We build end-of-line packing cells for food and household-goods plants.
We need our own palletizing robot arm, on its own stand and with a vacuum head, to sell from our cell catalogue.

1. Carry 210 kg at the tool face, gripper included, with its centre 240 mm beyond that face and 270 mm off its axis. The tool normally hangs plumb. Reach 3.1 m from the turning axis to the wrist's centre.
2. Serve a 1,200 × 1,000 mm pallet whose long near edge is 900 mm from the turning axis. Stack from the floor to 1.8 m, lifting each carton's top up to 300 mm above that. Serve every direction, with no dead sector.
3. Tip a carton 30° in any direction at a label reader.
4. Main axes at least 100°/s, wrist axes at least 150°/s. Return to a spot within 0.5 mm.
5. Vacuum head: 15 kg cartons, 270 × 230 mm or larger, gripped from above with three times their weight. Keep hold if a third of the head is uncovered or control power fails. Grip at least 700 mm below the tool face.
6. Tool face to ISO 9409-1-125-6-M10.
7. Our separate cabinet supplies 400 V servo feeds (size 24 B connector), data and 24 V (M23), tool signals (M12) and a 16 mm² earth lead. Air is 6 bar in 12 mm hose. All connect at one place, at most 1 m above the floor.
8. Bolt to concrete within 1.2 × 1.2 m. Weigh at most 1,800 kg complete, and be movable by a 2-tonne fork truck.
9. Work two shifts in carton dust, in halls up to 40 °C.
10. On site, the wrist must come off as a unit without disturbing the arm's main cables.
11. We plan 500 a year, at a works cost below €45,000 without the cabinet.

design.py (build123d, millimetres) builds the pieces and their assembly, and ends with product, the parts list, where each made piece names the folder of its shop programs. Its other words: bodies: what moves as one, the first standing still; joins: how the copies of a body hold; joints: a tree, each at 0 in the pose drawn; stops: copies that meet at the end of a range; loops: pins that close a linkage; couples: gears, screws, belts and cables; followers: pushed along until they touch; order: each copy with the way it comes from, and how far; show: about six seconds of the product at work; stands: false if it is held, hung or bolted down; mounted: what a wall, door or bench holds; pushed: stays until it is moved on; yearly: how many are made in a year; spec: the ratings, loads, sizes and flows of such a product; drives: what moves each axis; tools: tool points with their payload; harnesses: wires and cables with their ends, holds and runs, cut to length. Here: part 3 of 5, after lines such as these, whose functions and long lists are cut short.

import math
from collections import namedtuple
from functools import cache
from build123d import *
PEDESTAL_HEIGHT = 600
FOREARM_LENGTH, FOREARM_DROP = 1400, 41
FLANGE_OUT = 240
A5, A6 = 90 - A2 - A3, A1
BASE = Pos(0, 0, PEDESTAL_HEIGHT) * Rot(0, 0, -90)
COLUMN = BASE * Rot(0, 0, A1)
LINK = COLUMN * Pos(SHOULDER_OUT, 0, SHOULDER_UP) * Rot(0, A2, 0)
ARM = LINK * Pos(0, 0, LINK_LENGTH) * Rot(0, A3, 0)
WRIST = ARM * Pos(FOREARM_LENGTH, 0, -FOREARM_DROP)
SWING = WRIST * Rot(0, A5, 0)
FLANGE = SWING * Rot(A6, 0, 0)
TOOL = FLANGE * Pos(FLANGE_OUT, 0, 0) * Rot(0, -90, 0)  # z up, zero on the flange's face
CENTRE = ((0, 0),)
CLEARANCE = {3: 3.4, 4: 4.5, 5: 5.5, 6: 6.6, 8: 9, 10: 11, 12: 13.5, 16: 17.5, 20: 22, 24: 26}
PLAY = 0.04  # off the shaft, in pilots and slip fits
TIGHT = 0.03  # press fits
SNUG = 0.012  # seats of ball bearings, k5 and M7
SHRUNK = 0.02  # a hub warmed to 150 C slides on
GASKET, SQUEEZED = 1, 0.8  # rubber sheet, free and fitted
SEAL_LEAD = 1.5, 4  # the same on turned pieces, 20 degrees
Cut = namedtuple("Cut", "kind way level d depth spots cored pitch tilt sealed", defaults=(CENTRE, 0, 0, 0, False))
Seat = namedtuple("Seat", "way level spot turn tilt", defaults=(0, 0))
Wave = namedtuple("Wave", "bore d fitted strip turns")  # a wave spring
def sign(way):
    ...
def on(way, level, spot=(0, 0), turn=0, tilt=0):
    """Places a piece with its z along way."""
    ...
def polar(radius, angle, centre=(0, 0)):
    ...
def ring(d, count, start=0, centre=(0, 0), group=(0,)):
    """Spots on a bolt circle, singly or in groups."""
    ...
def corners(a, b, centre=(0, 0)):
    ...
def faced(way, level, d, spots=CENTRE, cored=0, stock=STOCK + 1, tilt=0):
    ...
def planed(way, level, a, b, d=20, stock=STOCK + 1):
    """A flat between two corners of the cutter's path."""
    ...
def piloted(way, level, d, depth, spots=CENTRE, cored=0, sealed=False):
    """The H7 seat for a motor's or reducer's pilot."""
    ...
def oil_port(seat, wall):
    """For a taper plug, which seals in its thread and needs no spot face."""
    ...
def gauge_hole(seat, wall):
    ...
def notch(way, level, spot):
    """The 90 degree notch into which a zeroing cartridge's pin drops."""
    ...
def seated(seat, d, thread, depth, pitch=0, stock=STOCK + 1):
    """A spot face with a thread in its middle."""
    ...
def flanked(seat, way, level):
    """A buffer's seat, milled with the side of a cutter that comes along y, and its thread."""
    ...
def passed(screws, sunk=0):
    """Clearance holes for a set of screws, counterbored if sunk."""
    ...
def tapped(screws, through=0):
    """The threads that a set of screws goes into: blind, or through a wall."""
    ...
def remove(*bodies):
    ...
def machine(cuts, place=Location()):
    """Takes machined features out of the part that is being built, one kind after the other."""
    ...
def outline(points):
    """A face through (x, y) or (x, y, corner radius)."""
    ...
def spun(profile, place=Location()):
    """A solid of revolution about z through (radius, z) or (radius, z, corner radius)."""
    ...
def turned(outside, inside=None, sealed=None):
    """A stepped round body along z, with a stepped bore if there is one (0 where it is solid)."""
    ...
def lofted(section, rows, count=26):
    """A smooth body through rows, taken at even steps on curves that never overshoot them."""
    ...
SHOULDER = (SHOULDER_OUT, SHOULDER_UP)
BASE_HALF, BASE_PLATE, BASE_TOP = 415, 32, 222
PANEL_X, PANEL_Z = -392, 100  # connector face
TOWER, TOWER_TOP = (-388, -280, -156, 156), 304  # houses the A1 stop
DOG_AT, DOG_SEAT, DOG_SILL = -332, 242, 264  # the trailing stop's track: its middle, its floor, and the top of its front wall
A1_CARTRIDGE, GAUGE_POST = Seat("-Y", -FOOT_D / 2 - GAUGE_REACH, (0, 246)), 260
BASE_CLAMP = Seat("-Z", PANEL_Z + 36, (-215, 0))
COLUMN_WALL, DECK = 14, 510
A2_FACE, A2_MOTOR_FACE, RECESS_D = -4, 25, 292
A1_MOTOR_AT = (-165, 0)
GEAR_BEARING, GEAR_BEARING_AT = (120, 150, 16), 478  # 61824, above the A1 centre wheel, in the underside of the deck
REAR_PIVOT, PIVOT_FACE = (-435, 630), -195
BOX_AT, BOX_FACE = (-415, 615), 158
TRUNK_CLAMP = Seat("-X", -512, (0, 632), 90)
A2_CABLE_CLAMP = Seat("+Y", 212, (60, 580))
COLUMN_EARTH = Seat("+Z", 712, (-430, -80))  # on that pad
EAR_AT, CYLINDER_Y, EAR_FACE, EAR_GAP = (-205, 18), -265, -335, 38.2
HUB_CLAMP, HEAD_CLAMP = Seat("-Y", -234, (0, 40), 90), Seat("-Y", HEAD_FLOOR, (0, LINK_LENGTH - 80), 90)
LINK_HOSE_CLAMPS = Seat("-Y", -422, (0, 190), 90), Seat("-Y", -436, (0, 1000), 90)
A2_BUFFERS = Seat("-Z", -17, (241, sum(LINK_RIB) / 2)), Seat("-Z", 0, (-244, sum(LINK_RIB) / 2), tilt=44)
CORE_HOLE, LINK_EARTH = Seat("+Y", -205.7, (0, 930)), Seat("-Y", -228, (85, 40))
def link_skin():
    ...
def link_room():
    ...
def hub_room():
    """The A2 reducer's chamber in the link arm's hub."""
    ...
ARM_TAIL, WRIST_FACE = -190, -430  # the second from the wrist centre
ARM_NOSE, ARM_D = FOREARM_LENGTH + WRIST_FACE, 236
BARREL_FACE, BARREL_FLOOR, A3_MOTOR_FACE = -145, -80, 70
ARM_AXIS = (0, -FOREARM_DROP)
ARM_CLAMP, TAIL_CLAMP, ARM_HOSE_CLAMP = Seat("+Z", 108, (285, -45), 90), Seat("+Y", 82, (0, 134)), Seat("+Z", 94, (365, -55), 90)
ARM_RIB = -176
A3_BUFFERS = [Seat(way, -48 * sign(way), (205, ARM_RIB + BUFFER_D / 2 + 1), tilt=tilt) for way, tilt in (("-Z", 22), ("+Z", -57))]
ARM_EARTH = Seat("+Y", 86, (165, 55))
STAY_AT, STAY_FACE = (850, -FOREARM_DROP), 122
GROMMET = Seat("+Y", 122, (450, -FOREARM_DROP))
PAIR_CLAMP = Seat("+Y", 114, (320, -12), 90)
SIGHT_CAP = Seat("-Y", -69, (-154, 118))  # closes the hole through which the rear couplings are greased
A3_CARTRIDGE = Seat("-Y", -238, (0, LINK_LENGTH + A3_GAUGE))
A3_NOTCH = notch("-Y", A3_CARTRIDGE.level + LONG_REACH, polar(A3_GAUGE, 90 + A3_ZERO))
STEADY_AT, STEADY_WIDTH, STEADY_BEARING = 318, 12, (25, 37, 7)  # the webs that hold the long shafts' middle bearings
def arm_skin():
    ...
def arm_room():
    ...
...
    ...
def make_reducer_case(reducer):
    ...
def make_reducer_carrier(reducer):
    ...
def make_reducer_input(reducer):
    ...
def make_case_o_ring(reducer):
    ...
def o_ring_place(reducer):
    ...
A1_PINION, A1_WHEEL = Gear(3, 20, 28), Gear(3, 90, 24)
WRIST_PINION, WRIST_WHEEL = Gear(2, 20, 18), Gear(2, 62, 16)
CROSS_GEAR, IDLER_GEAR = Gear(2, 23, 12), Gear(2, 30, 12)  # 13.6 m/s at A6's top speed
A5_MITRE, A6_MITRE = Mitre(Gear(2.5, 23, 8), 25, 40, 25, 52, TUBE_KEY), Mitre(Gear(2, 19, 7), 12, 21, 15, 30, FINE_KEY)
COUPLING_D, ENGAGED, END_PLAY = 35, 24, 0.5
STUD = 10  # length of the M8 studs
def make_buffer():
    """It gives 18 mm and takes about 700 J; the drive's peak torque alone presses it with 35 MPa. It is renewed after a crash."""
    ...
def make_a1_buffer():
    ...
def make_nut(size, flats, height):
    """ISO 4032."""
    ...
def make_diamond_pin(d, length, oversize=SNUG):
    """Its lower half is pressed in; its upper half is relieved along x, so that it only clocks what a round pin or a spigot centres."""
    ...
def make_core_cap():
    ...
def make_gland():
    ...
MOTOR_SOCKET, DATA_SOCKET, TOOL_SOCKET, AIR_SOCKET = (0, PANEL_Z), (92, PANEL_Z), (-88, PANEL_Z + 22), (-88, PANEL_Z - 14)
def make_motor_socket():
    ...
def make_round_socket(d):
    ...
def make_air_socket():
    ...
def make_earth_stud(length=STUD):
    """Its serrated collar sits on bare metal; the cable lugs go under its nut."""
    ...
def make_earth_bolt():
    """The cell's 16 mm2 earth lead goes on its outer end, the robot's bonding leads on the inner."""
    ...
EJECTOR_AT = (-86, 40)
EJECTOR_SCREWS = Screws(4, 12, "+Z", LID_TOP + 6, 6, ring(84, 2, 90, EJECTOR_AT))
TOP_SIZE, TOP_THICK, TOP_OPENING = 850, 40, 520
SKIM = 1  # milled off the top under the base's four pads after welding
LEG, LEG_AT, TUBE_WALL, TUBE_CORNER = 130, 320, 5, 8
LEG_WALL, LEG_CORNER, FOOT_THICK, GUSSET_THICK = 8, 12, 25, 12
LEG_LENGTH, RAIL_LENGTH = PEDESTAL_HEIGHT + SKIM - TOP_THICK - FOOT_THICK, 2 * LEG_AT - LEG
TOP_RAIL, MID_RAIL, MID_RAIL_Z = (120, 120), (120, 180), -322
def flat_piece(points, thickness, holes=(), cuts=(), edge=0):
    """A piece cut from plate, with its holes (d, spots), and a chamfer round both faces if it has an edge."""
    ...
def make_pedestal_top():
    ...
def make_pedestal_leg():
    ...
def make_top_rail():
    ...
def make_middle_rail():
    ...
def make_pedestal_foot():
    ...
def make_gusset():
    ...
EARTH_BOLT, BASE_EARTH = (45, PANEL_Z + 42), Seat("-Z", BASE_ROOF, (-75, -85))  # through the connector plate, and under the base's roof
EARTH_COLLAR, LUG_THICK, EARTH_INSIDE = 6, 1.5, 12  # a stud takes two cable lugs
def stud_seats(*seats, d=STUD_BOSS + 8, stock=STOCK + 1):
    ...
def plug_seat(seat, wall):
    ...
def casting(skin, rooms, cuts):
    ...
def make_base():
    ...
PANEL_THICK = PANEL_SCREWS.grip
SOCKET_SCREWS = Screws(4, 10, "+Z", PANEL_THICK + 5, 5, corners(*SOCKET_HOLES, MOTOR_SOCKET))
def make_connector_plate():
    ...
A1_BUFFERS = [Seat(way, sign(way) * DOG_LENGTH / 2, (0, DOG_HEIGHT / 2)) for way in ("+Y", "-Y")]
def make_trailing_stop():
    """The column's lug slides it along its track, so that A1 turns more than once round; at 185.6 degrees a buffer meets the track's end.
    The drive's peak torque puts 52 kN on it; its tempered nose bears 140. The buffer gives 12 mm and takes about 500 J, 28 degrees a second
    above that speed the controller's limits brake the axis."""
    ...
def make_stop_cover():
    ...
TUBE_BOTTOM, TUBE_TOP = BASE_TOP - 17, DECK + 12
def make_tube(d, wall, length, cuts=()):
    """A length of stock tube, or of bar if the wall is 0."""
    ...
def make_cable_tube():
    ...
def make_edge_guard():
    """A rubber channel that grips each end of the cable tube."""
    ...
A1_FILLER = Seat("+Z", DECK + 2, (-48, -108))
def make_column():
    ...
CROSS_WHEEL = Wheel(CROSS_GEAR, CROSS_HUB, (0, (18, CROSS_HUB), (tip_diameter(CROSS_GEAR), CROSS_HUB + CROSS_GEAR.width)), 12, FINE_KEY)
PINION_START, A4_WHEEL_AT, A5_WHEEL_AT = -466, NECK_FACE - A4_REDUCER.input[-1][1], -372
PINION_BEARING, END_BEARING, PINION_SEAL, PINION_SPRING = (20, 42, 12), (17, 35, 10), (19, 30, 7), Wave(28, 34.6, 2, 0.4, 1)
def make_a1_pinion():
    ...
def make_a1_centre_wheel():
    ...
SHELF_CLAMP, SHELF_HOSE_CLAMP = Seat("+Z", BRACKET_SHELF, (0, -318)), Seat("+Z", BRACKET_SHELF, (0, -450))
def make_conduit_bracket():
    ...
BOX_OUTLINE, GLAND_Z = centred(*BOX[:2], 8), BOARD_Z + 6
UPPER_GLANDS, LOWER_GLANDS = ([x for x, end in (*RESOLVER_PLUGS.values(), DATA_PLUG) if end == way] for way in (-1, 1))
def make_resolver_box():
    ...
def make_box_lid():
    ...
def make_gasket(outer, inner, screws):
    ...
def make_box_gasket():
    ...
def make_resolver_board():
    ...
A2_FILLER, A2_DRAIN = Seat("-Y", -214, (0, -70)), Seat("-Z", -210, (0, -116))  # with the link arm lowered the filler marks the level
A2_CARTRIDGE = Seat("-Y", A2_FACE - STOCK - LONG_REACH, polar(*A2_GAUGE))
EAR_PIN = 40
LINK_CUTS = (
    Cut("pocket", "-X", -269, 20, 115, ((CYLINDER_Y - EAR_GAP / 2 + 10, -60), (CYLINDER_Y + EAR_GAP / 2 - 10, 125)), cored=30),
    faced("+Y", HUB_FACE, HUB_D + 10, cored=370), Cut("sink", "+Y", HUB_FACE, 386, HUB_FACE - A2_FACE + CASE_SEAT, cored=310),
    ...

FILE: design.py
def make_link_arm():
    return casting(link_skin(), [link_room(), hub_room()], LINK_CUTS)


# ---------------------------------------------------------------- counterbalance; x runs from the rear pivot to the rod's eye
# Nitrogen at 120 bar in 2 x 0.99 l; after fitting, oil is pumped to 130 bar with the link arm upright. Full reach drives in 0.51 l more:
# as a real gas 233 bar after a fast stroke (253 in a hall at 40 C, two thirds of the burst disc's pressure), 185 once it has cooled.
# It then pulls 39 kN and carries 7600 of A2's 12700 N m. Every part bears the burst disc's pressure, which pulls 80 kN.
# The eyes are 824 apart at A2's limit and 851 with its buffer crushed flat; the piston would meet the rod guide at 853.
BURST_BAR = 380
REAR_EYE = (COLUMN * Pos(REAR_PIVOT[0], CYLINDER_Y, REAR_PIVOT[1])).position
ROD_EYE = (LINK * Pos(EAR_AT[0], CYLINDER_Y, EAR_AT[1])).position
CYLINDER = Plane(REAR_EYE, ROD_EYE - REAR_EYE, (ROD_EYE - REAR_EYE).cross(COLUMN.y_axis.direction)).location
ROD = CYLINDER * Pos((ROD_EYE - REAR_EYE).length, 0, 0)
BORE, ROD_D, BARREL_START, PISTON_AT, PISTON_LENGTH, EYE_SHANK = 63, 36, 56, -497, 28, -76
BARREL_WALL = 6.5
BARREL = (BORE + 2 * BARREL_WALL, BARREL_WALL, MANIFOLD[0] + 16 - BARREL_START)
BARREL_RELIEF = BORE + 2, 24  # diameter and length, under the eye's weld; the piston stays in front of it
BREATHER, BREATHER_THREAD = Seat("+Y", BARREL[0] / 2 - 1, (0, 18)), (10, 1, 4.5)  # vents the room behind the piston
BARREL_CUTS = tuple(seated(BREATHER, 16, BREATHER_THREAD[0], 8, BREATHER_THREAD[1], stock=2))
MANIFOLD_ARM, SPOT_DEPTH = (28, 140), 2  # half width and reach; the ports' sealing faces lie this far under the cut edge
ACCUMULATORS, PORT_X = [Seat("-X", MANIFOLD[0] + 1, (0, z)) for z in (106, -106)], MANIFOLD[0] + 27
GAUGE, FILL_VALVE = (Seat("-Y", SPOT_DEPTH - MANIFOLD_ARM[0], (PORT_X, z)) for z in (76, -76))
BLEEDERS = [Seat(way, sign(way) * (MANIFOLD_ARM[1] - SPOT_DEPTH), (PORT_X, 0)) for way in ("+Z", "-Z")]
PIVOT_PLACE, EAR_PLACE, EYE_PLACE, GLAND_PLACE = on("-Y", PIVOT_FACE, REAR_PIVOT), on("-Y", EAR_FACE, EAR_AT), on("-Y", 0), on("+X", MANIFOLD[1])
PIVOT_BEARING, EYE_BEARING = (40, 80, 23), (40, 68, 38)

PIVOT_PIN = (-20, (50 - PLAY, 0), (106, 14), (62, 54), (50, 58), (40, 81), (37.5, 82.9), (40, 87)), None, tuple(passed(seen(PIVOT_SCREWS, PIVOT_PLACE)))
ROD_PIN = (-116, (EAR_PIN - 0.01, 0), (82, 8)), None, tuple(passed(seen(EAR_SCREWS, EAR_PLACE)))
CYLINDER_EYE = ((-EYE_HALF, (140, EYE_HALF)), (-EYE_HALF, (66, -12), (PIVOT_BEARING[1], EYE_HALF)),
                (tapped(seen(EYE_SCREWS, EYE_PLACE)), Cut("sink", "+X", 70, BARREL[0] + 0.2, 70 - BARREL_START)))
EYE_COVER = (11, (PIVOT_BEARING[1] - 0.1, EYE_HALF), (112, EYE_HALF + 6)), (11, (66, 22), (0, EYE_HALF + 6)), (
    *passed(seen(EYE_SCREWS, EYE_PLACE)), Cut("sink", "+Z", EYE_HALF + 6, 66, 2), Cut("sink", "+Z", EYE_HALF + 4, 52, 3))
GLAND_BORE, SEAL_GAP = BORE + 4, 0.3  # the first is wider than the barrel, so the piston's seal passes the oil ports untouched
# Sliding rings: bore, outside and width of the groove, and where the grooves start. Seals to ISO 7425, wiper to ISO 6195; the guide rings are scarf-cut strip, 1.5 thick.
Rings = namedtuple("Rings", "bore d width starts")
PISTON_SEAL, PISTON_BANDS = Rings(BORE - 11, BORE, 4.2, (11.9,)), Rings(BORE - 3, BORE - PLAY, 5.6, (2.5, 19.9))
ROD_SEALS, ROD_BANDS, WIPER = Rings(ROD_D, 46.7, 4.2, (4, 14)), Rings(ROD_D + 2 * PLAY, ROD_D + 3, 9.7, (-24, 23)), Rings(ROD_D, 44, 5, (37,))


def grooved(land, inside, *sets):
    """The turned steps of the lands and grooves for sets of rings."""
    grooves = sorted((start, rings.width, rings.d if inside else rings.bore) for rings in sets for start in rings.starts)
    return tuple(step for start, width, d in grooves for step in ((land, start), (d, round(start + width, 1))))


GLAND = ((-28, (50, -15), (GLAND_BORE - PLAY, -10), (GLAND_BORE - 4.8, -6), (GLAND_BORE - PLAY, 0), (104, GLAND_FLANGE), (58, 44)),
         (-28, *grooved(ROD_D + SEAL_GAP, True, ROD_SEALS, ROD_BANDS, WIPER), (ROD_D + 3, 44)), tuple(passed(seen(GLAND_SCREWS, GLAND_PLACE))))
ROD_THREAD = 24  # diameter and length
PISTON = ((0, *grooved(BORE - SEAL_GAP, False, PISTON_SEAL, PISTON_BANDS), (BORE - SEAL_GAP, PISTON_LENGTH)), (0, (ROD_THREAD, PISTON_LENGTH)),
          (Cut("bore", "+Z", PISTON_LENGTH, 25.8, PISTON_LENGTH - ROD_THREAD),))  # for the ring that keeps oil out of the thread
ROD_LENGTH = EYE_SHANK - PISTON_AT + PISTON_LENGTH
PISTON_ROD = ((0, (ROD_THREAD, ROD_THREAD), (21, PISTON_LENGTH), (ROD_D, ROD_LENGTH - PISTON_LENGTH), (21, ROD_LENGTH - ROD_THREAD), (ROD_THREAD, ROD_LENGTH)),)
ROD_PITCH = 2
EYE_OUTLINE = [(EYE_SHANK, -24, 3), (-46, -24, 12), (-22, -43, 30), (43, -43, 42), (43, 43, 42), (-22, 43, 30), (-46, 24, 12), (EYE_SHANK, 24, 3)]
EYE_CUTS = Cut("bore", "+Z", ROD_D, EYE_BEARING[1] - TIGHT, ROD_D + 1), Cut("tap", "-X", EYE_SHANK, ROD_THREAD, PISTON_LENGTH + 3, ((0, ROD_D / 2),), pitch=ROD_PITCH)
MANIFOLD_QUARTER = [(54, 26, 30), (MANIFOLD_ARM[0], 52, 12), (*MANIFOLD_ARM, 4)]
MANIFOLD_OUTLINE = [(way * y, way * z, r) for way in (1, -1) for y, z, r in [(y, -z, r) for y, z, r in MANIFOLD_QUARTER[::-1]] + MANIFOLD_QUARTER]
GLAND_SEAT = Cut("bore", "+X", MANIFOLD[1], GLAND_BORE, 31, sealed=True), tapped(GLAND_SCREWS)  # cut after welding, in line with the barrel, which is then honed through it


def pressure_ports(seats, face, thread, length, d, depth):
    """ISO 9974-1: a spot face and its thread, cut in one set-up, and the oil way behind them."""
    return tuple(cut for seat in seats for cut in (*seated(seat, face, thread, length, 1.5, SPOT_DEPTH + 2), Cut("drill", seat.way, seat.level, d, depth, (seat.spot,))))


MANIFOLD_CUTS = Cut("sink", "-X", MANIFOLD[0], BARREL[0] + 0.2, 16), *pressure_ports(ACCUMULATORS, 49, 18, 15, 8, 25)
SIDE_PORTS, END_PORTS = pressure_ports((GAUGE, FILL_VALVE), 28, 16, 13, 8, 26), pressure_ports(BLEEDERS, 28, 16, 13, 10, 108)


def make_pivot_pin():
    return make_round(*PIVOT_PIN)


def make_rod_pin():
    return make_round(*ROD_PIN)


def make_cylinder_eye():
    return make_round(*CYLINDER_EYE)


def make_eye_cover():
    return make_round(*EYE_COVER)


def barrel_mouths():
    """(radius, depth) along the rear relief and along the front taper, which leads the piston's seal in."""
    (wide, long), (d, length), inner = SEAL_LEAD, BARREL_RELIEF, BORE / 2 - 0.8
    return ([(d / 2, 0), (d / 2, length), (inner, length + (d / 2 - inner) * long / wide)],
            [(BORE / 2 + wide, 0), (inner, (BORE / 2 + wide - inner) * long / wide)])


def make_cylinder_barrel():
    """It is honed right through while both ends are open; the eye is welded on afterwards, over the relief."""
    with BuildPart() as part:
        add(make_tube(*BARREL, BARREL_CUTS))
        remove(*(spun([(0, 0), *wall, (0, wall[-1][1])], place) for wall, place in zip(barrel_mouths(), (Location(), on("-Z", BARREL[2])))))
    return part.part


@cache
def make_slide_seal(floor, face, width):
    """Drawn free: its lip stands a seventh higher than the groove is deep."""
    foot, neck, lip = ((floor + (face - floor) * share) / 2 for share in (0, 0.6, 8 / 7))
    with BuildPart() as part:
        add(spun([(foot, 0.3), (neck, 0.3), (lip, width / 3), (lip, 2 * width / 3), (neck, width - 0.3), (foot, width - 0.3)]))
    return part.part


def fitted(place, rings, piece=None):
    return [place * Pos(0, 0, start + 0.05) * (piece or make_ring(rings.bore, rings.d, rings.width - 0.1)) for start in rings.starts]


def make_rod_guide():
    return make_round(*GLAND)


def make_piston():
    return make_round(*PISTON)


def make_piston_rod():
    return make_round(*PISTON_ROD, sealed=ROD_D)


def make_rod_eye():
    return flat_piece(EYE_OUTLINE, ROD_D, cuts=EYE_CUTS)


def make_manifold():
    with BuildPart() as part:
        with BuildSketch(Plane.YZ.offset(MANIFOLD[0])):
            add(outline(MANIFOLD_OUTLINE))
        extrude(amount=MANIFOLD[1] - MANIFOLD[0])
        machine(MANIFOLD_CUTS + SIDE_PORTS + END_PORTS + GLAND_SEAT)
    return part.part


# ---------------------------------------------------------------- forearm
A3_FILLER, A3_DRAIN = Seat("+Z", 156, (0, -104)), Seat("-Z", -159, (0, -106))
ARM_CUTS = (
    faced("-Y", BARREL_FACE, 324, cored=240, stock=BARREL_FACE - ARM_RIB + 3), piloted("-Y", BARREL_FACE, A3_REDUCER.groove[0], 28, cored=248, sealed=True), tapped(A3_CASE_SCREWS),
    Cut("bore", "-Y", BARREL_FLOOR - 2, 62, 10), Cut("sink", "-Y", BARREL_FLOOR, 50, 22),
    planed("+Y", A3_MOTOR_FACE, (-98, -98), (98, 98), stock=6), piloted("+Y", A3_MOTOR_FACE, MAIN_PILOT, 24, cored=166), tapped(A3_MOTOR_SCREWS, 22),
    faced("+Y", STAY_FACE, 90, (STAY_AT,)), tapped(STAY_SCREWS, 22), faced("+Y", GROMMET.level, 80, (GROMMET.spot,)), Cut("sink", "+Y", GROMMET.level, 48, 24, (GROMMET.spot,)),
    planed("-X", ARM_TAIL, (-66, -202), (66, 148)), piloted("-X", ARM_TAIL, SMALL_PILOT, 5, TAIL_MOTORS),
    Cut("sink", "-X", ARM_TAIL, 46, 22, TAIL_MOTORS), tapped(TAIL_SCREWS, 20), *oil_port(A3_DRAIN, 38), A3_NOTCH,
    Cut("ream", "-X", STEADY_AT - STEADY_WIDTH / 2 - 1, STEADY_BEARING[1], STEADY_WIDTH + 4, TAIL_MOTORS),  # H7, by a bar that runs in bushes in the motor's seat and in the nose
    faced("-Y", SIGHT_CAP.level, 40, (SIGHT_CAP.spot,), stock=12), Cut("sink", "-Y", SIGHT_CAP.level, 24, 16, (SIGHT_CAP.spot,)),
    faced("+X", ARM_NOSE, ARM_D + 14, (ARM_AXIS,), 186), piloted("+X", ARM_NOSE, 200, 32, (ARM_AXIS,), 192),
    tapped(WRIST_SCREWS._replace(level=FOREARM_LENGTH + WRIST_SCREWS.level, spots=tuple((y, z - FOREARM_DROP) for y, z in WRIST_SCREWS.spots))),
    *stud_seats(TAIL_CLAMP, PAIR_CLAMP, ARM_EARTH, ARM_CLAMP, ARM_HOSE_CLAMP, d=50), *plug_seat(A3_FILLER, 36), *(cut for seat in A3_BUFFERS for cut in flanked(seat, "-Y", ARM_RIB - 1)))

def make_forearm():
    return casting(arm_skin(), [arm_room(), barrel_room()], ARM_CUTS)


STAY_CLAMP = Seat("+Y", STAY_SCREWS.level, (STAY_AT[0], 62), 45)  # turned down, so that the hoses wind on the barrel, clear of the wrist's fork
STAY_CUTS = (Cut("tap", "+Z", STAY_SCREWS.grip, 8, STUD + 3, ((0, STAY_CLAMP.spot[1] - STAY_AT[1]),)),)


def make_hose_stay():
    return flat_piece([(-32, -16, 8), (32, -16, 8), (32, 16, 20), (18, 122, 10), (-18, 122, 10), (-32, 16, 20)], STAY_SCREWS.grip, [(CLEARANCE[8], ring(36, 2))], STAY_CUTS)


# Keyed shafts of stock bar or tube: diameter, wall, length, key, and how far the keys lie from the ends
Shaft = namedtuple("Shaft", "d wall length key ends")
DRIVE_START = ARM_TAIL - FOREARM_LENGTH + SMALL_SERVO.shaft_length + END_PLAY
A6_COUPLING_AT = PLATE_BACK + SMALL_SERVO.shaft_length - ENGAGED
DRIVE_SHAFT = Shaft(25, 5.5, PINION_START - END_PLAY - DRIVE_START, TUBE_KEY, 13)  # runs at 6850 rpm at most; free to tilt in both splines, it whirls at 10400
# The centre shaft is located at its mitre gear only: the teeth and a wave spring at the far end hold the gear's back on a thrust bearing, and a shim
# (0.2 to 0.8) under that sets the backlash. The spring takes up shim, lengths and heat: 0.6 either way changes its 55 N by 10.
THRUST_BEARING, MITRE_SHIM, SHAFT_SPRING = (12, 21, 5), (17, 24, 0.5), Wave(13, 18, 3.7, 0.25, 3)
SPRING_SEAT = A5_WHEEL_AT - THRUST_BEARING[2] - SHAFT_SPRING.fitted
A5_TUBE = Shaft(25, 5.5, -A6_MITRE.back - THRUST_BEARING[2] - MITRE_SHIM[2] - A5_WHEEL_AT, TUBE_KEY, 8)
NECK_BEARING_AT = -246
TUBE_CLIP, CLIP_GROOVE = (23.9, 30, 1.2), 1.3  # DIN 471
TUBE_GROOVES = WRIST_WHEEL.width, NECK_BEARING_AT - A5_WHEEL_AT - CLIP_GROOVE  # the A5 wheel's stop, and behind the rear bearing
BUSH_D, BUSH_WIDTH = 16, 10  # HK1210
CENTRE_SEAL, CENTRE_SEAL_AT = (12, BUSH_D, 3), BUSH_WIDTH + 0.5  # in front of the rear bush
BUSH_SEATS = Cut("bore", "-Z", 0, BUSH_D, CENTRE_SEAL_AT + CENTRE_SEAL[2]), Cut("bore", "+Z", A5_TUBE.length, BUSH_D, BUSH_WIDTH)
CENTRE_SHAFT = Shaft(12, 0, -A6_MITRE.front - CENTRE_START, FINE_KEY, 8)
CENTRE_THREAD = (tapped(seen(CENTRE_SCREW, on("+X", CENTRE_START))),)
# The cross shafts have a collar between their bearings; a nut clamps the wheel, which slides on, and the outer bearing against it.
CROSS_NUT, CROSS_PITCH = CROSS_WHEEL.outside[-1][1] - GEAR_FLOOR, 1
CROSS_COLLAR = 17, 70  # hardened and ground for its seal
CROSS_SHAFT = (A6_MITRE.front, (12, 40), CROSS_COLLAR, (12, CROSS_NUT - 1), (8.4, CROSS_NUT + 1), (10, CROSS_NUT + 10))
CROSS_KEYS = A6_MITRE.front + 8, CROSS_NUT - 9
CROSS_KEYWAYS = tuple(keyway(FINE_KEY, 12, z) for z in CROSS_KEYS)


def shaft_cuts(shaft):
    return tuple(keyway(shaft.key, shaft.d, z) for z in (shaft.ends, shaft.length - shaft.ends))


def shaft_keys(shaft):
    return [key_place(shaft.key, shaft.d, z) for z in (shaft.ends, shaft.length - shaft.ends)]


def make_shaft(shaft, seats):
    """Both ends are faced and chamfered."""
    with BuildPart() as part:
        add(turned((0, (shaft.d, shaft.length))))
        if shaft.wall:
            remove(rod(shaft.d - 2 * shaft.wall, 0, shaft.length))
        machine(shaft_cuts(shaft) + seats)
    return part.part


def make_drive_shaft():
    return make_tube(*DRIVE_SHAFT[:3], shaft_cuts(DRIVE_SHAFT))


def make_a5_tube():
    with BuildPart() as part:
        add(make_shaft(A5_TUBE, BUSH_SEATS))
        remove(*(Pos(0, 0, z) * make_ring(*TUBE_CLIP[:2], CLIP_GROOVE) for z in TUBE_GROOVES))
    return part.part


def make_centre_shaft():
    return make_shaft(CENTRE_SHAFT, CENTRE_THREAD)


def make_cross_shaft():
    return make_round(CROSS_SHAFT, None, CROSS_KEYWAYS)


# ---------------------------------------------------------------- wrist
# Four oil rooms, each with two or three plugs or a cover, and filled to two thirds: gear case and A4 reducer; neck, nose and drum; oval cover; A6 mitre pair and reducer.
# Lip seals on the A5 tube, the centre shaft and both cross shafts keep them apart.
NECK_BEARING, CROSS_BEARING, FORK_BEARING = (25, 47, 12), (12, 32, 10), (90, 115, 13)
NECK_SEAL, NECK_SEAL_FLOOR = (25, 42, 7), NECK_BEARING_AT + 20
CROSS_SEAL, CROSS_SEAL_FLOOR = (CROSS_COLLAR[0], 28, 7), CROSS_COLLAR[1] - 8
NECK_DRAIN, A6_DRAIN, A6_FILLER = Seat("+Y", 40.5, (-128, 0)), Seat("+Y", 100, (160, 0)), Seat("-Z", -89, (160, 30))
CASE_PORTS = Seat("+Y", ARM_D / 2 - 0.5, (0, -380)), Seat("+X", ARM_D / 2 - 2, (17, -345)), Seat("-Y", 0.5 - ARM_D / 2, (0, -345))  # filler, level and drain
A5_BUFFER, A5_BUFFERS = 10, [Seat(way, sign(way) * 48, (-112, 0)) for way in ("+Z", "-Z")]
SLEEVE_SCREWS = [Seat(way, sign(way) * 56, (-182, 0)) for way in ("+Z", "-Z")]  # their tips key the neck sleeve
MOTOR_PLATE = ((PLATE_BACK, (200 - PLAY, WRIST_FACE), (ARM_D, PLATE_FRONT)), (PLATE_BACK, (SMALL_PILOT, PLATE_BACK + 5), (46, PLATE_FRONT)), (
    Cut("bore", "+Z", PLATE_FRONT, *PINION_BEARING[1:], WRIST_SHAFTS), Cut("bore", "-Z", PLATE_BACK, PINION_SEAL[1], 26, WRIST_SHAFTS),
    Cut("drill", "+Z", PLATE_FRONT, CLEARANCE[8], 33, WRIST_SCREWS.spots), tapped(GEARBOX_SCREWS._replace(way="+Z")),
    Cut("ream", "+Z", PLATE_FRONT, 8, 12, GEARBOX_PINS), tapped(A6_MOTOR_SCREWS._replace(way="-Z"))))
GEAR_CASE = ((PLATE_FRONT, (ARM_D, CASE_FRONT)), (PLATE_FRONT, (140, CASE_FLOOR), (56, CASE_FRONT - 4), (196, CASE_FRONT)), (
    Cut("sink", "-Z", PLATE_FRONT, 50, CASE_FLOOR - PLATE_FRONT, WRIST_SHAFTS), Cut("bore", "-Z", CASE_FLOOR, END_BEARING[1], END_BEARING[2] + PINION_SPRING.fitted, WRIST_SHAFTS),
    Cut("drill", "-Z", PLATE_FRONT, CLEARANCE[8], 93, WRIST_SCREWS.spots + GEARBOX_SCREWS.spots),
    Cut("ream", "-Z", PLATE_FRONT, 8, 13, GEARBOX_PINS), *(cut for seat, wall in zip(CASE_PORTS, (11, 52, 11)) for cut in oil_port(seat, wall))))
SLEEVE_BACK = NECK_FACE - A4_REDUCER.bore[1][1] - TIGHT  # the collar is faced to stand proud, so the neck screws clamp it between wrist body and A4 carrier
NECK_SLEEVE = ((SLEEVE_BACK, (80 - PLAY, -226), (70 - PLAY, -160), (58, -A5_MITRE.back)),
               (SLEEVE_BACK, (NECK_BEARING[1] - SNUG, NECK_BEARING_AT + NECK_BEARING[2]), (NECK_SEAL[1], NECK_SEAL_FLOOR),
                (40, -A5_MITRE.back - NECK_BEARING[2]), (NECK_BEARING[1] - SNUG, -A5_MITRE.back)),
               tuple(Cut("drill", way, sign(way) * 35, 8.2, 6, ((0, SLEEVE_SCREWS[0].spot[0]),)) for way in ("+Y", "-Y")))
CROSS_BORE = (A6_MITRE.back, (CROSS_BEARING[1] - SNUG, 40), (25, CROSS_SEAL_FLOOR), (CROSS_SEAL[1], CROSS_COLLAR[1]), (CROSS_BEARING[1] - SNUG, -GEAR_FLOOR))
TRUNNION_END = -GEAR_FLOOR - 1  # clear of the idler's plate
TRUNNION = ((A6_MITRE.back, (44 - PLAY, NOSE_HALF), (FORK_BEARING[0] + SNUG, 76), (96, TRUNNION_END)), (*CROSS_BORE[:-1], (CROSS_BORE[-1][0], TRUNNION_END)),
            tuple(passed(seen(TRUNNION_SCREWS, on("-Y", 0)), 8)))
IDLER_AT = (CROSS_GEAR.module * (CROSS_GEAR.teeth + IDLER_GEAR.teeth) / 2, 0)
IDLER_HALF = [(133, 50, 8), (77, 50, 8), (60, 16, 10), (38, 16, 8)]
IDLER_CUTS = Cut("tap", "+Z", IDLER_SCREWS.grip, 10, IDLER_SCREWS.grip + 3, (IDLER_AT,)), Cut("ream", "+Z", IDLER_SCREWS.grip, 6, IDLER_SCREWS.grip + 1, IDLER_PINS)
HOLDER_OUTLINE = [(*polar(r, angle), 4) for r, angle in ((66, 58), (86, 52), (105, 54), (105, 66), (81, 87), (66, 88))]
HOLDER_CUTS = (Cut("tap", "+Z", HOLDER_SCREWS.grip, 8, HOLDER_SCREWS.grip + 3, (A4_CARTRIDGE.spot,)),
               Cut("drill", "+Z", HOLDER_SCREWS.grip, CLEARANCE[6], HOLDER_SCREWS.grip + 1, HOLDER_SCREWS.spots))
LAY_SLEEVE = (A6_MITRE.back, (44 - PLAY, 72), (68, -GEAR_FLOOR)), CROSS_BORE, tuple(passed(seen(LAY_SCREWS, on("-Y", 0, LAY_SHAFT)), 4))
NECK_CORE, NECK_SEATS, NECK_RELIEF = 64, ((80, 14), (70, 82)), (125, 6)  # diameter and depth of the sleeve's seats; diameter and width of the groove behind the flange
NECK_CUTS = (faced("-X", NECK_FACE, NECK_FLANGE_D + 10), Cut("bore", "-X", NECK_FACE, *NECK_SEATS[0]),
             Cut("bore", "-X", NECK_FACE + NECK_SEATS[0][1], NECK_SEATS[1][0], NECK_SEATS[1][1] - NECK_SEATS[0][1]),
             Cut("back", "-X", NECK_SCREWS.level, NECK_FLANGE_D + 4, NECK_RELIEF[1], cored=NECK_RELIEF[0]))
WRIST_CUTS = (
    Cut("drill", "-X", NECK_FACE, CLEARANCE[10], NECK_FLANGE + 5, NECK_SCREWS.spots),
    faced("+Y", NOSE_HALF, 140, cored=50), Cut("bore", "+Y", NOSE_HALF, A5_REDUCER.spigot, 50, cored=52), tapped(A5_CARRIER_SCREWS),
    Cut("bore", "+Y", -10, 44, 38), faced("-Y", -NOSE_HALF, 140), tapped(TRUNNION_SCREWS), Cut("ream", "+Y", NOSE_HALF, 10, 10, A5_PIN),
    Cut("tap", "-X", NECK_FACE, HOLDER_SCREWS.size, NECK_FLANGE + 2, HOLDER_SCREWS.spots), notch("-Y", NECK_FLANK, (-A5_GAUGE, 0)),
    *(cut for seat in A5_BUFFERS for cut in seated(seat, 32, 6, 10)), *(cut for seat in SLEEVE_SCREWS for cut in seated(seat, 18, 8, 24)), *oil_port(NECK_DRAIN, 9))
SWING_CUTS = (
    faced("+Y", DRUM_FACE, DRUM_D + 10, cored=198), Cut("sink", "+Y", DRUM_FACE, 208, DRUM_FACE - DRUM_SEAT, cored=162), piloted("+Y", DRUM_SEAT, A5_REDUCER.groove[0], 58, cored=130, sealed=True),
    tapped(A5_CASE_SCREWS), tapped(CAP_SCREWS),
    planed("-Y", COVER_FACE, (-60, -55), (150, 55), 80), Cut("sink", "-Y", COVER_FACE, 124, GEAR_FLOOR - COVER_FACE, cored=100),
    Cut("sink", "-Y", COVER_FACE, 115, GEAR_FLOOR - COVER_FACE, (LAY_SHAFT,), 30), Cut("sink", "-Y", COVER_FACE, 84, GEAR_FLOOR - COVER_FACE, (IDLER_AT,), 50),
    Cut("bore", "-Y", GEAR_FLOOR, FORK_BEARING[1] - SNUG, 17, cored=100), Cut("bore", "-Y", GEAR_FLOOR + 17, 110, 19, cored=100),
    Cut("sink", "-Y", GEAR_FLOOR, 69, 8, (LAY_SHAFT,)), Cut("bore", "-Y", GEAR_FLOOR + 8, 44, 64, (LAY_SHAFT,)), tapped(LAY_SCREWS), tapped(COVER_SCREWS),
    faced("+X", SWING_FACE, 204, cored=130), piloted("+X", SWING_FACE, A6_REDUCER.groove[0], 50, cored=34, sealed=True), Cut("sink", "+X", SWING_FACE - 50, 46, 44), tapped(A6_CASE_SCREWS),
    faced("-Y", A5_CARTRIDGE.level, 20, (A5_CARTRIDGE.spot,)), *gauge_hole(A5_CARTRIDGE, 22), tapped(IDLER_SCREWS), Cut("ream", "-Y", GEAR_FLOOR, 6, 8, IDLER_PINS),
    *oil_port(A6_DRAIN, 32), *plug_seat(A6_FILLER, 30), Cut("slot", "-Z", -103, 20, 25, ((112, 0), (SWING_FACE + 8, 0))))  # the last takes A6's cartridge and the probe


def make_wrist_motor_plate():
    return make_round(*MOTOR_PLATE)


def make_wrist_gear_case():
    return make_round(*GEAR_CASE)


def make_neck_sleeve():
    return make_round(*NECK_SLEEVE)


def make_trunnion():
    return make_round(*TRUNNION)


def make_lay_sleeve():
    return make_round(*LAY_SLEEVE)


def make_idler_plate():
    return flat_piece([(x, -y, r) for x, y, r in IDLER_HALF[::-1]] + IDLER_HALF, IDLER_SCREWS.grip, [(24, [LAY_SHAFT]), (CLEARANCE[6], IDLER_SCREWS.spots)], IDLER_CUTS)


def make_gauge_holder():
    return flat_piece(HOLDER_OUTLINE, HOLDER_SCREWS.grip, cuts=HOLDER_CUTS)


def make_wrist_body():
    return casting(wrist_skin(), [wrist_room()], NECK_CUTS + WRIST_CUTS)


def make_swing_housing():
    return casting(swing_skin(), [swing_room()], SWING_CUTS)


COVER_ROWS = [(-3, 0), (8, 1), (17, 6), (23, 16), (27, 34), (28, 50)]  # height, and how far inside the oval
COVER_PLACE, CAP_PLACE = on("-Y", COVER_FACE - SQUEEZED), on("+Y", DRUM_FACE + SQUEEZED)
COVER_FILLER, CAP_FILLER = Seat("+Z", 26, (40, 0)), Seat("+Z", 34, (0, 0))
COVER_CUTS = (planed("-Z", 0, (-60, -55), (150, 55), 80), *passed(seen(COVER_SCREWS, COVER_PLACE), 18), *seated(COVER_FILLER, 26, 16, 15, 1.5))
CAP_CUTS = (faced("-Z", 0, DRUM_D + 10, cored=190, stock=5), *passed(seen(CAP_SCREWS, CAP_PLACE), 20), *seated(CAP_FILLER, 26, 16, 15, 1.5))


def cover_skin():
    return lofted(lambda z, less, _: Pos(0, 0, z) * oval(less), [(*row, 0) for row in COVER_ROWS], 14)


def cover_room():
    room = Solid.make_loft([Pos(0, 0, -28) * oval(23), Pos(0, 0, -3) * oval(21), Pos(0, 0, 17) * oval(29)], True)
    return room.fillet(3, room.faces().sort_by(Axis.Z)[-1].edges())


def cap_skin():
    return spun([(0, -3), (DRUM_D / 2, -3), (DRUM_D / 2 - 1, 20, 14), (50, 36, 120), (0, 36)])


def cap_room():
    rim = DRUM_D / 2 - 17
    return spun([(0, -28), (rim - 2, -28), (rim, -3), (rim - 1, 15, 6), (50, 29, 100), (26, 29, 3), (20, 23, 3), (0, 23)])


def make_oval_cover():
    return casting(cover_skin(), [cover_room()], COVER_CUTS)


def make_drum_cap():
    return casting(cap_skin(), [cap_room()], CAP_CUTS)


def make_cover_gasket():
    return make_gasket(Face(oval()), Face(oval(20)), COVER_SCREWS)


def make_cap_gasket():
    return make_gasket(Face(Wire.make_circle(DRUM_D / 2)), Face(Wire.make_circle(104)), CAP_SCREWS)


TOOL_FLANGE = ((A6_FACE, (194, FLANGE_OUT - 8), (TOOL_SPIGOT - PLAY, FLANGE_OUT)), (A6_FACE, (TOOL_PILOT, FLANGE_OUT)),  # ISO 9409-1-125-6-M10: 160 h8, 80 H7
               (*passed(FLANGE_SCREWS._replace(way="+Z"), 9), tapped(TOOL_SCREWS._replace(way="+Z"), 20), Cut("ream", "+Z", FLANGE_OUT, 10, 10, TOOL_PIN),
                Cut("ream", "-Z", A6_FACE, 8, 21, FLANGE_PIN), notch("-Z", A6_FACE, A6_CARTRIDGE.spot)))

# ---------------------------------------------------------------- tool
# At 0.6 bar of vacuum the 30 cells hold 565 N: cartons of 19 kg, three times over, carried at 0.5 g sideways. The arm presses the foam in by 5.
# Each cell draws through a throttle and leaks 2.7 l/min when open; the ejector's 35 l/min keep 0.6 bar with twelve cells uncovered.
EXTENSION = (55, 10, -TUBE_END - TOOL_PLATE)
ADAPTER = ((FLANGE_OUT - 6, (TOOL_PILOT - PLAY, FLANGE_OUT), (200, FLANGE_OUT + TOOL_PLATE)), (FLANGE_OUT - 6, (30, FLANGE_OUT + TOOL_PLATE)),
           (*passed(TOOL_SCREWS._replace(way="+Z")), Cut("ream", "+Z", FLANGE_OUT + TOOL_PLATE, 10, TOOL_PLATE + 1, TOOL_PIN)))
TOOL_SEATS = [Seat("-X", 1 - EXTENSION[0] / 2, (0, z), 90) for z in (-220, -470)]
EXTENSION_CUTS = tuple(cut for seat in TOOL_SEATS for cut in seated(seat._replace(spot=(0, seat.spot[1] - TUBE_END)), 40, 8, STUD + 3, stock=2))
HEAD_OUTLINE = centred(*HEAD_SIZE, 12)
CHAMBER_FLOOR, CHAMBER_RIM, THROTTLE = 6, 18, 0.6
SUCTION_HOLES = tuple((32 * i - 80, 32 * j - 64) for i in range(6) for j in range(5))
CHAMBER_CUTS = (Cut("pocket", "+Z", CHAMBER, 24, CHAMBER - CHAMBER_FLOOR, corners(HEAD_SIZE[0] / 2 - CHAMBER_RIM - 12, HEAD_SIZE[1] / 2 - CHAMBER_RIM - 12)[::2]),
                Cut("tap", "+Z", CHAMBER, 6, 12, HEAD_SCREWS.spots), Cut("drill", "+Z", CHAMBER_FLOOR, 3, CHAMBER_FLOOR - 1.8, SUCTION_HOLES), Cut("drill", "-Z", 0, THROTTLE, 1.7, SUCTION_HOLES))
LID_CUTS = (Cut("tap", "+Z", HEAD_LID, 4, HEAD_LID + 2, EJECTOR_SCREWS.spots), Cut("drill", "+Z", HEAD_LID, CLEARANCE[6], HEAD_LID + 1, HEAD_SCREWS.spots))


def make_tool_flange():
    return make_round(*TOOL_FLANGE)


def make_tool_adapter():
    return make_round(*ADAPTER)


def make_extension_tube():
    return make_tube(*EXTENSION, EXTENSION_CUTS)


def make_extension_foot():
    return flat_piece(centred(116, 156, 12), FOOT_PLATE, [(CLEARANCE[8], POSTS), (30, CENTRE)])


POST_D = 18
POST_CUTS = Cut("tap", "+Z", POST, 8, 17), Cut("tap", "-Z", 0, 8, 17)


@cache
def make_head_post():
    return make_tube(POST_D, 0, POST, POST_CUTS)


def make_head_lid():
    return flat_piece(HEAD_OUTLINE, HEAD_LID, [(CLEARANCE[8], POSTS), (12, [EJECTOR_AT])], LID_CUTS)


def make_head_gasket():
    return make_gasket(outline(HEAD_OUTLINE), outline(centred(*(size - 2 * CHAMBER_RIM for size in HEAD_SIZE), 12)), HEAD_SCREWS)


def make_vacuum_chamber():
    return flat_piece(HEAD_OUTLINE, CHAMBER, cuts=CHAMBER_CUTS)


def make_foam_mat():
    return flat_piece(HEAD_OUTLINE, MAT, [(20, SUCTION_HOLES)])


# ---------------------------------------------------------------- where things stand
PANEL_PLACE = BASE * on("-X", PANEL_X, turn=180)
BOX_PLACE = COLUMN * on("+Y", BOX_FACE, BOX_AT)
WHEEL_PLACE = COLUMN * Pos(0, 0, WHEEL_SEAT)
WRIST_AXIS, FLANGE_AXIS = WRIST * on("+X", 0), FLANGE * on("+X", 0)
CENTRE_TRAIN = WRIST * Rot(-A5, 0, 0)  # swinging A5 has turned the A6 motor with it
CROSS_AXES = SWING * on("-Y", 0, turn=180), SWING * on("-Y", 0, LAY_SHAFT)
PINION_AXES = [WRIST * on("+X", 0, spot) for spot in WRIST_SHAFTS]
DRIVE_SHAFTS = [place * Pos(0, 0, DRIVE_START) for place in PINION_AXES]
IDLER_PLACE = SWING * on("-Y", IDLER_SCREWS.level, IDLER_AT)
DOG_PLACE, PISTON_PLACE = BASE * Pos(DOG_AT, 0, DOG_SEAT), ROD * on("+X", PISTON_AT)
TUBE_PLACE, CENTRE_PLACE = WRIST * on("+X", A5_WHEEL_AT), CENTRE_TRAIN * on("+X", CENTRE_START)
MAIN_MOTORS = COLUMN * on("+Z", DECK, A1_MOTOR_AT, 180), COLUMN * on("+Y", A2_MOTOR_FACE, SHOULDER, -90), ARM * on("+Y", A3_MOTOR_FACE, turn=90)
MAIN_ROTORS = COLUMN * on("+Z", DECK, A1_MOTOR_AT, 180 / A1_PINION.teeth), COLUMN * on("+Y", A2_MOTOR_FACE, SHOULDER), ARM * on("+Y", A3_MOTOR_FACE)
SMALL_MOTORS = *(ARM * on("-X", ARM_TAIL, spot) for spot in TAIL_MOTORS), WRIST * on("-X", PLATE_BACK)
SMALL_ROTORS = *SMALL_MOTORS[:2], CENTRE_TRAIN * on("-X", PLATE_BACK)
END_BEARINGS, PINION_BEARINGS = ([place * Pos(0, 0, x) for place in PINION_AXES] for x in (CASE_FLOOR, PLATE_FRONT - PINION_BEARING[2]))
STEADY_BEARINGS = [place * Pos(0, 0, STEADY_AT - FOREARM_LENGTH - STEADY_BEARING[2] / 2) for place in PINION_AXES]
THRUST_BEARINGS = TUBE_PLACE * on("-Z", 0), TUBE_PLACE * on("+Z", A5_TUBE.length + MITRE_SHIM[2])
NECK_BEARINGS = [WRIST_AXIS * Pos(0, 0, x) for x in (-A5_MITRE.back - NECK_BEARING[2], NECK_BEARING_AT)]
CROSS_BEARINGS = [place * Pos(0, 0, y) for place in CROSS_AXES for y in (A6_MITRE.back, -GEAR_FLOOR - CROSS_BEARING[2])] + [IDLER_PLACE * Pos(0, 0, 2)]
LEG_PLACES = [BASE * Pos(x, y, -PEDESTAL_HEIGHT) * Rot(0, 0, 180 * (y < 0)) for x, y in corners(LEG_AT, LEG_AT)]
RAIL_PLACES = [BASE * Rot(0, 0, turn) * on("+Y", -RAIL_LENGTH / 2, (LEG_AT, 0)) for turn in range(0, 360, 90)]
TRUNK_CLAMPS = BASE * on(*BASE_CLAMP), COLUMN * on(*TRUNK_CLAMP)
CONDUIT_CLAMPS = COLUMN * on(*SHELF_CLAMP), LINK * on(*HUB_CLAMP), LINK * on(*HEAD_CLAMP), ARM * on(*ARM_CLAMP)
BRANCH_CLAMPS = COLUMN * on(*A2_CABLE_CLAMP), ARM * on(*TAIL_CLAMP)
HOSE_CLAMPS = COLUMN * on(*SHELF_HOSE_CLAMP), *(LINK * on(*seat) for seat in LINK_HOSE_CLAMPS), ARM * on(*ARM_HOSE_CLAMP), ARM * on(*STAY_CLAMP)
TOOL_CLAMPS = tuple(TOOL * on(*seat) for seat in TOOL_SEATS)
PAIR_PLACE = ARM * on(*PAIR_CLAMP)
GLANDS = [BOX_PLACE * on(way, sign(way) * BOX[1] / 2, (x, GLAND_Z)) for way, row in (("-Y", UPPER_GLANDS), ("+Y", LOWER_GLANDS)) for x in row]
CARTRIDGES = BASE * on(*A1_CARTRIDGE), WRIST * on(*A4_CARTRIDGE), SWING * on(*A5_CARTRIDGE), SWING * on(*A6_CARTRIDGE)
LONG_CARTRIDGES = LINK * on(*A2_CARTRIDGE), LINK * on(*A3_CARTRIDGE)
DOG_BUFFERS, NECK_BUFFERS, SLEEVE_LOCKS = ([frame * on(*seat) for seat in seats] for frame, seats in ((DOG_PLACE, A1_BUFFERS), (WRIST, A5_BUFFERS), (WRIST, SLEEVE_SCREWS)))
TAPER_PLUGS = (COLUMN * A1_REDUCER.place * on(*A1_DRAIN), LINK * on(*A2_DRAIN), ARM * on(*A3_DRAIN), *(WRIST_AXIS * on(*seat) for seat in CASE_PORTS),
               WRIST * on(*NECK_DRAIN), SWING * on(*A6_DRAIN))
PLUGS = (COLUMN * on(*A1_FILLER), LINK * on(*A2_FILLER), ARM * on(*A3_FILLER), SWING * CAP_PLACE * on(*CAP_FILLER), SWING * COVER_PLACE * on(*COVER_FILLER),
         CYLINDER * on(*BLEEDERS[0]), SWING * on(*A6_FILLER))
EARTH_STUDS = BASE * on(*BASE_EARTH), COLUMN * on(*COLUMN_EARTH), LINK * on(*LINK_EARTH), ARM * on(*ARM_EARTH)
EARTH_PLACE = PANEL_PLACE * on("-Z", 0, EARTH_BOLT)
EJECTOR_PLACE = TOOL * Pos(*EJECTOR_AT, LID_TOP)
CHAMBER_BOTTOM = LID_TOP - HEAD_LID - SQUEEZED - CHAMBER

FASTENED = {  # each set of cap screws: its frame and its body
    PANEL_SCREWS: (BASE, "base"), SOCKET_SCREWS: (PANEL_PLACE, "base"), A1_CARRIER_SCREWS: (BASE, "base"), TOWER_SCREWS: (BASE, "base"),
    WHEEL_SCREWS: (WHEEL_PLACE, "A1 centre gear"), CENTRE_SCREW: (CENTRE_TRAIN, "A6 rotor"),
    **{screws: (COLUMN, "column") for screws in (A1_CASE_SCREWS, A1_MOTOR_SCREWS, A2_CARRIER_SCREWS, A2_MOTOR_SCREWS, PIVOT_SCREWS, BRACKET_SCREWS, BOX_SCREWS)},
    BOARD_SCREWS: (BOX_PLACE, "column"), BOX_LID_SCREWS: (BOX_PLACE, "column"), EYE_SCREWS: (CYLINDER, "cylinder"), GLAND_SCREWS: (CYLINDER, "cylinder"),
    **{screws: (LINK, "link arm") for screws in (A2_CASE_SCREWS, A3_CARRIER_SCREWS, EAR_SCREWS)},
    **{screws: (ARM, "forearm") for screws in (A3_CASE_SCREWS, A3_MOTOR_SCREWS, TAIL_SCREWS, STAY_SCREWS)},
    **{screws: (WRIST, "forearm") for screws in (A6_MOTOR_SCREWS, WRIST_SCREWS, GEARBOX_SCREWS)},
    **{screws: (WRIST, "wrist") for screws in (NECK_SCREWS, A5_CARRIER_SCREWS, TRUNNION_SCREWS, HOLDER_SCREWS)},
    **{screws: (SWING, "swing") for screws in (A5_CASE_SCREWS, LAY_SCREWS, IDLER_SCREWS, CAP_SCREWS, COVER_SCREWS, A6_CASE_SCREWS)},
    FLANGE_SCREWS: (FLANGE, "tool"), TOOL_SCREWS: (FLANGE, "tool"),
    **{screws: (TOOL, "tool") for screws in (FOOT_PLATE_SCREWS, POST_SCREWS, HEAD_SCREWS, EJECTOR_SCREWS)}}


def cap_screws(size, length):
    return [frame * on(s.way, s.level, spot) * make_screw(size, length) for s, (frame, _) in FASTENED.items() if s[:2] == (size, length) for spot in s.spots]


def at(places, piece):
    return [place * piece for place in places]


if __name__ == "__main__":
    assembly = Compound(children=[
        *at(LEG_PLACES, make_pedestal_foot()),  # Pedestal foot
        *[place * Pos(0, 0, FOOT_THICK) * make_pedestal_leg() for place in LEG_PLACES],  # Pedestal leg
        *[place * on("+X", -GUSSET_THICK / 2, (LEG / 2, FOOT_THICK)) * make_gusset() for place in LEG_PLACES],  # Gusset
        *[Pos(0, 0, SKIM - TOP_THICK - TOP_RAIL[1] / 2) * place * make_top_rail() for place in RAIL_PLACES],  # Top rail
        *[Pos(0, 0, MID_RAIL_Z) * place * make_middle_rail() for place in RAIL_PLACES],  # Middle rail
        BASE * Pos(0, 0, SKIM) * make_pedestal_top(),  # Pedestal top-1
        BASE * Pos(*BASE_PINS[0], -25) * make_dowel(20, 50),  # Base pin-1
        BASE * on("+Z", -25, BASE_PINS[1], math.degrees(math.atan2(*BASE_PINS[1][::-1]))) * make_diamond_pin(20, 50, SHRUNK),  # Diamond pin-1
        BASE * make_base(),  # Base-1
        *[BASE * Pos(*spot, BASE_PLATE) * make_ring(25, 44, 4) for spot in BASE_BOLTS.spots],  # Base washer
        *at([BASE * Pos(*spot, BASE_BOLTS.level) for spot in BASE_BOLTS.spots], make_base_bolt()),  # Base bolt
        PANEL_PLACE * make_connector_plate(),  # Connector plate-1
        PANEL_PLACE * Pos(*MOTOR_SOCKET, PANEL_THICK) * make_motor_socket(),  # Motor socket-1
        PANEL_PLACE * Pos(*DATA_SOCKET, PANEL_THICK) * make_round_socket(25),  # Data socket-1
        PANEL_PLACE * Pos(*TOOL_SOCKET, PANEL_THICK) * make_round_socket(16),  # Tool socket-1
        PANEL_PLACE * Pos(*AIR_SOCKET, PANEL_THICK) * make_air_socket(),  # Air socket-1
        PANEL_PLACE * Pos(*EARTH_BOLT, PANEL_THICK) * make_earth_bolt(),  # Earth bolt-1
        EARTH_PLACE * Pos(0, 0, 2 * LUG_THICK) * make_nut(8, 13, 6.8),  # Earth nut-1
        *at(EARTH_STUDS, make_earth_stud()),  # Earth stud
        DOG_PLACE * make_trailing_stop(),  # Trailing stop-1
        *at(DOG_BUFFERS, make_a1_buffer()),  # A1 buffer
        BASE * Pos(0, 0, TOWER_TOP) * make_stop_cover(),  # Stop cover-1
        BASE * A1_REDUCER.place * make_reducer_carrier(A1_REDUCER),  # A1 reducer carrier-1
        COLUMN * A1_REDUCER.place * make_reducer_case(A1_REDUCER),  # A1 reducer case-1
        COLUMN * A1_REDUCER.place * make_reducer_input(A1_REDUCER),  # A1 reducer input-1
        COLUMN * o_ring_place(A1_REDUCER) * make_case_o_ring(A1_REDUCER),  # A1 O-ring-1
        BASE * Pos(0, 0, TUBE_BOTTOM) * make_cable_tube(),  # Cable tube-1
        *at([BASE * on("-Z", TUBE_BOTTOM), BASE * on("+Z", TUBE_TOP)], make_edge_guard()),  # Edge guard
        WHEEL_PLACE * make_a1_centre_wheel(),  # A1 centre wheel-1
        COLUMN * Pos(0, 0, GEAR_BEARING_AT) * make_race(*GEAR_BEARING, False),  # Centre gear bearing inner-1
        COLUMN * Pos(0, 0, GEAR_BEARING_AT) * make_race(*GEAR_BEARING, True),  # Centre gear bearing outer-1
        MAIN_ROTORS[0] * Pos(0, 0, WHEEL_SEAT - DECK) * make_a1_pinion(),  # A1 pinion-1
        COLUMN * make_column(),  # Column-1
        COLUMN * on("-Z", DECK) * make_shaft_seal(100, 120, 12),  # Tube seal-1
        *at(MAIN_MOTORS, make_servo_housing(MAIN_SERVO, MAIN_SOCKETS)),  # Main motor stator
        *at(MAIN_ROTORS, make_servo_rotor(MAIN_SERVO)),  # Main motor rotor
        *at(MAIN_MOTORS, make_servo_brake(MAIN_SERVO)),  # Main motor brake
        *at(MAIN_MOTORS, make_servo_resolver(MAIN_SERVO)),  # Main motor resolver
        COLUMN * make_conduit_bracket(),  # Conduit bracket-1
        BOX_PLACE * make_resolver_box(),  # Resolver box-1
        *[BOX_PLACE * Pos(*spot, BOX_FLOOR) * make_ring(3.2, 6, BOARD_Z - BOX_FLOOR) for spot in BOARD_SCREWS.spots],  # Board spacer
        BOX_PLACE * Pos(0, 0, BOARD_Z) * make_resolver_board(),  # Resolver board-1
        BOX_PLACE * Pos(0, 0, BOX[2]) * make_box_gasket(),  # Box gasket-1
        BOX_PLACE * Pos(0, 0, BOX[2] + SQUEEZED) * make_box_lid(),  # Box lid-1
        *at(GLANDS, make_gland()),  # Cable gland
        COLUMN * carrier_place(A2_REDUCER) * make_reducer_carrier(A2_REDUCER),  # A2 reducer carrier-1
        LINK * A2_REDUCER.place * make_reducer_case(A2_REDUCER),  # A2 reducer case-1
        COLUMN * carrier_place(A2_REDUCER) * make_reducer_input(A2_REDUCER),  # A2 reducer input-1
        LINK * o_ring_place(A2_REDUCER) * make_case_o_ring(A2_REDUCER),  # A2 O-ring-1
        LINK * make_link_arm(),  # Link arm-1
        LINK * on(*CORE_HOLE) * make_core_cap(),  # Core hole cap-1
        *at([LINK * on(*seat) for seat in A2_BUFFERS] + [ARM * on(*seat) for seat in A3_BUFFERS], make_buffer()),  # Buffer
        COLUMN * PIVOT_PLACE * make_pivot_pin(),  # Pivot pin-1
        COLUMN * PIVOT_PLACE * Pos(0, 0, 58) * make_race(*PIVOT_BEARING, False),  # Pivot bearing inner-1
        COLUMN * PIVOT_PLACE * Pos(0, 0, 58) * make_race(*PIVOT_BEARING, True),  # Pivot bearing outer-1
        COLUMN * PIVOT_PLACE * Pos(0, 0, 81) * make_ring(37.5, 47, 1.75),  # Circlip-1
        CYLINDER * EYE_PLACE * make_cylinder_eye(),  # Cylinder eye-1
        CYLINDER * EYE_PLACE * make_eye_cover(),  # Eye cover-1
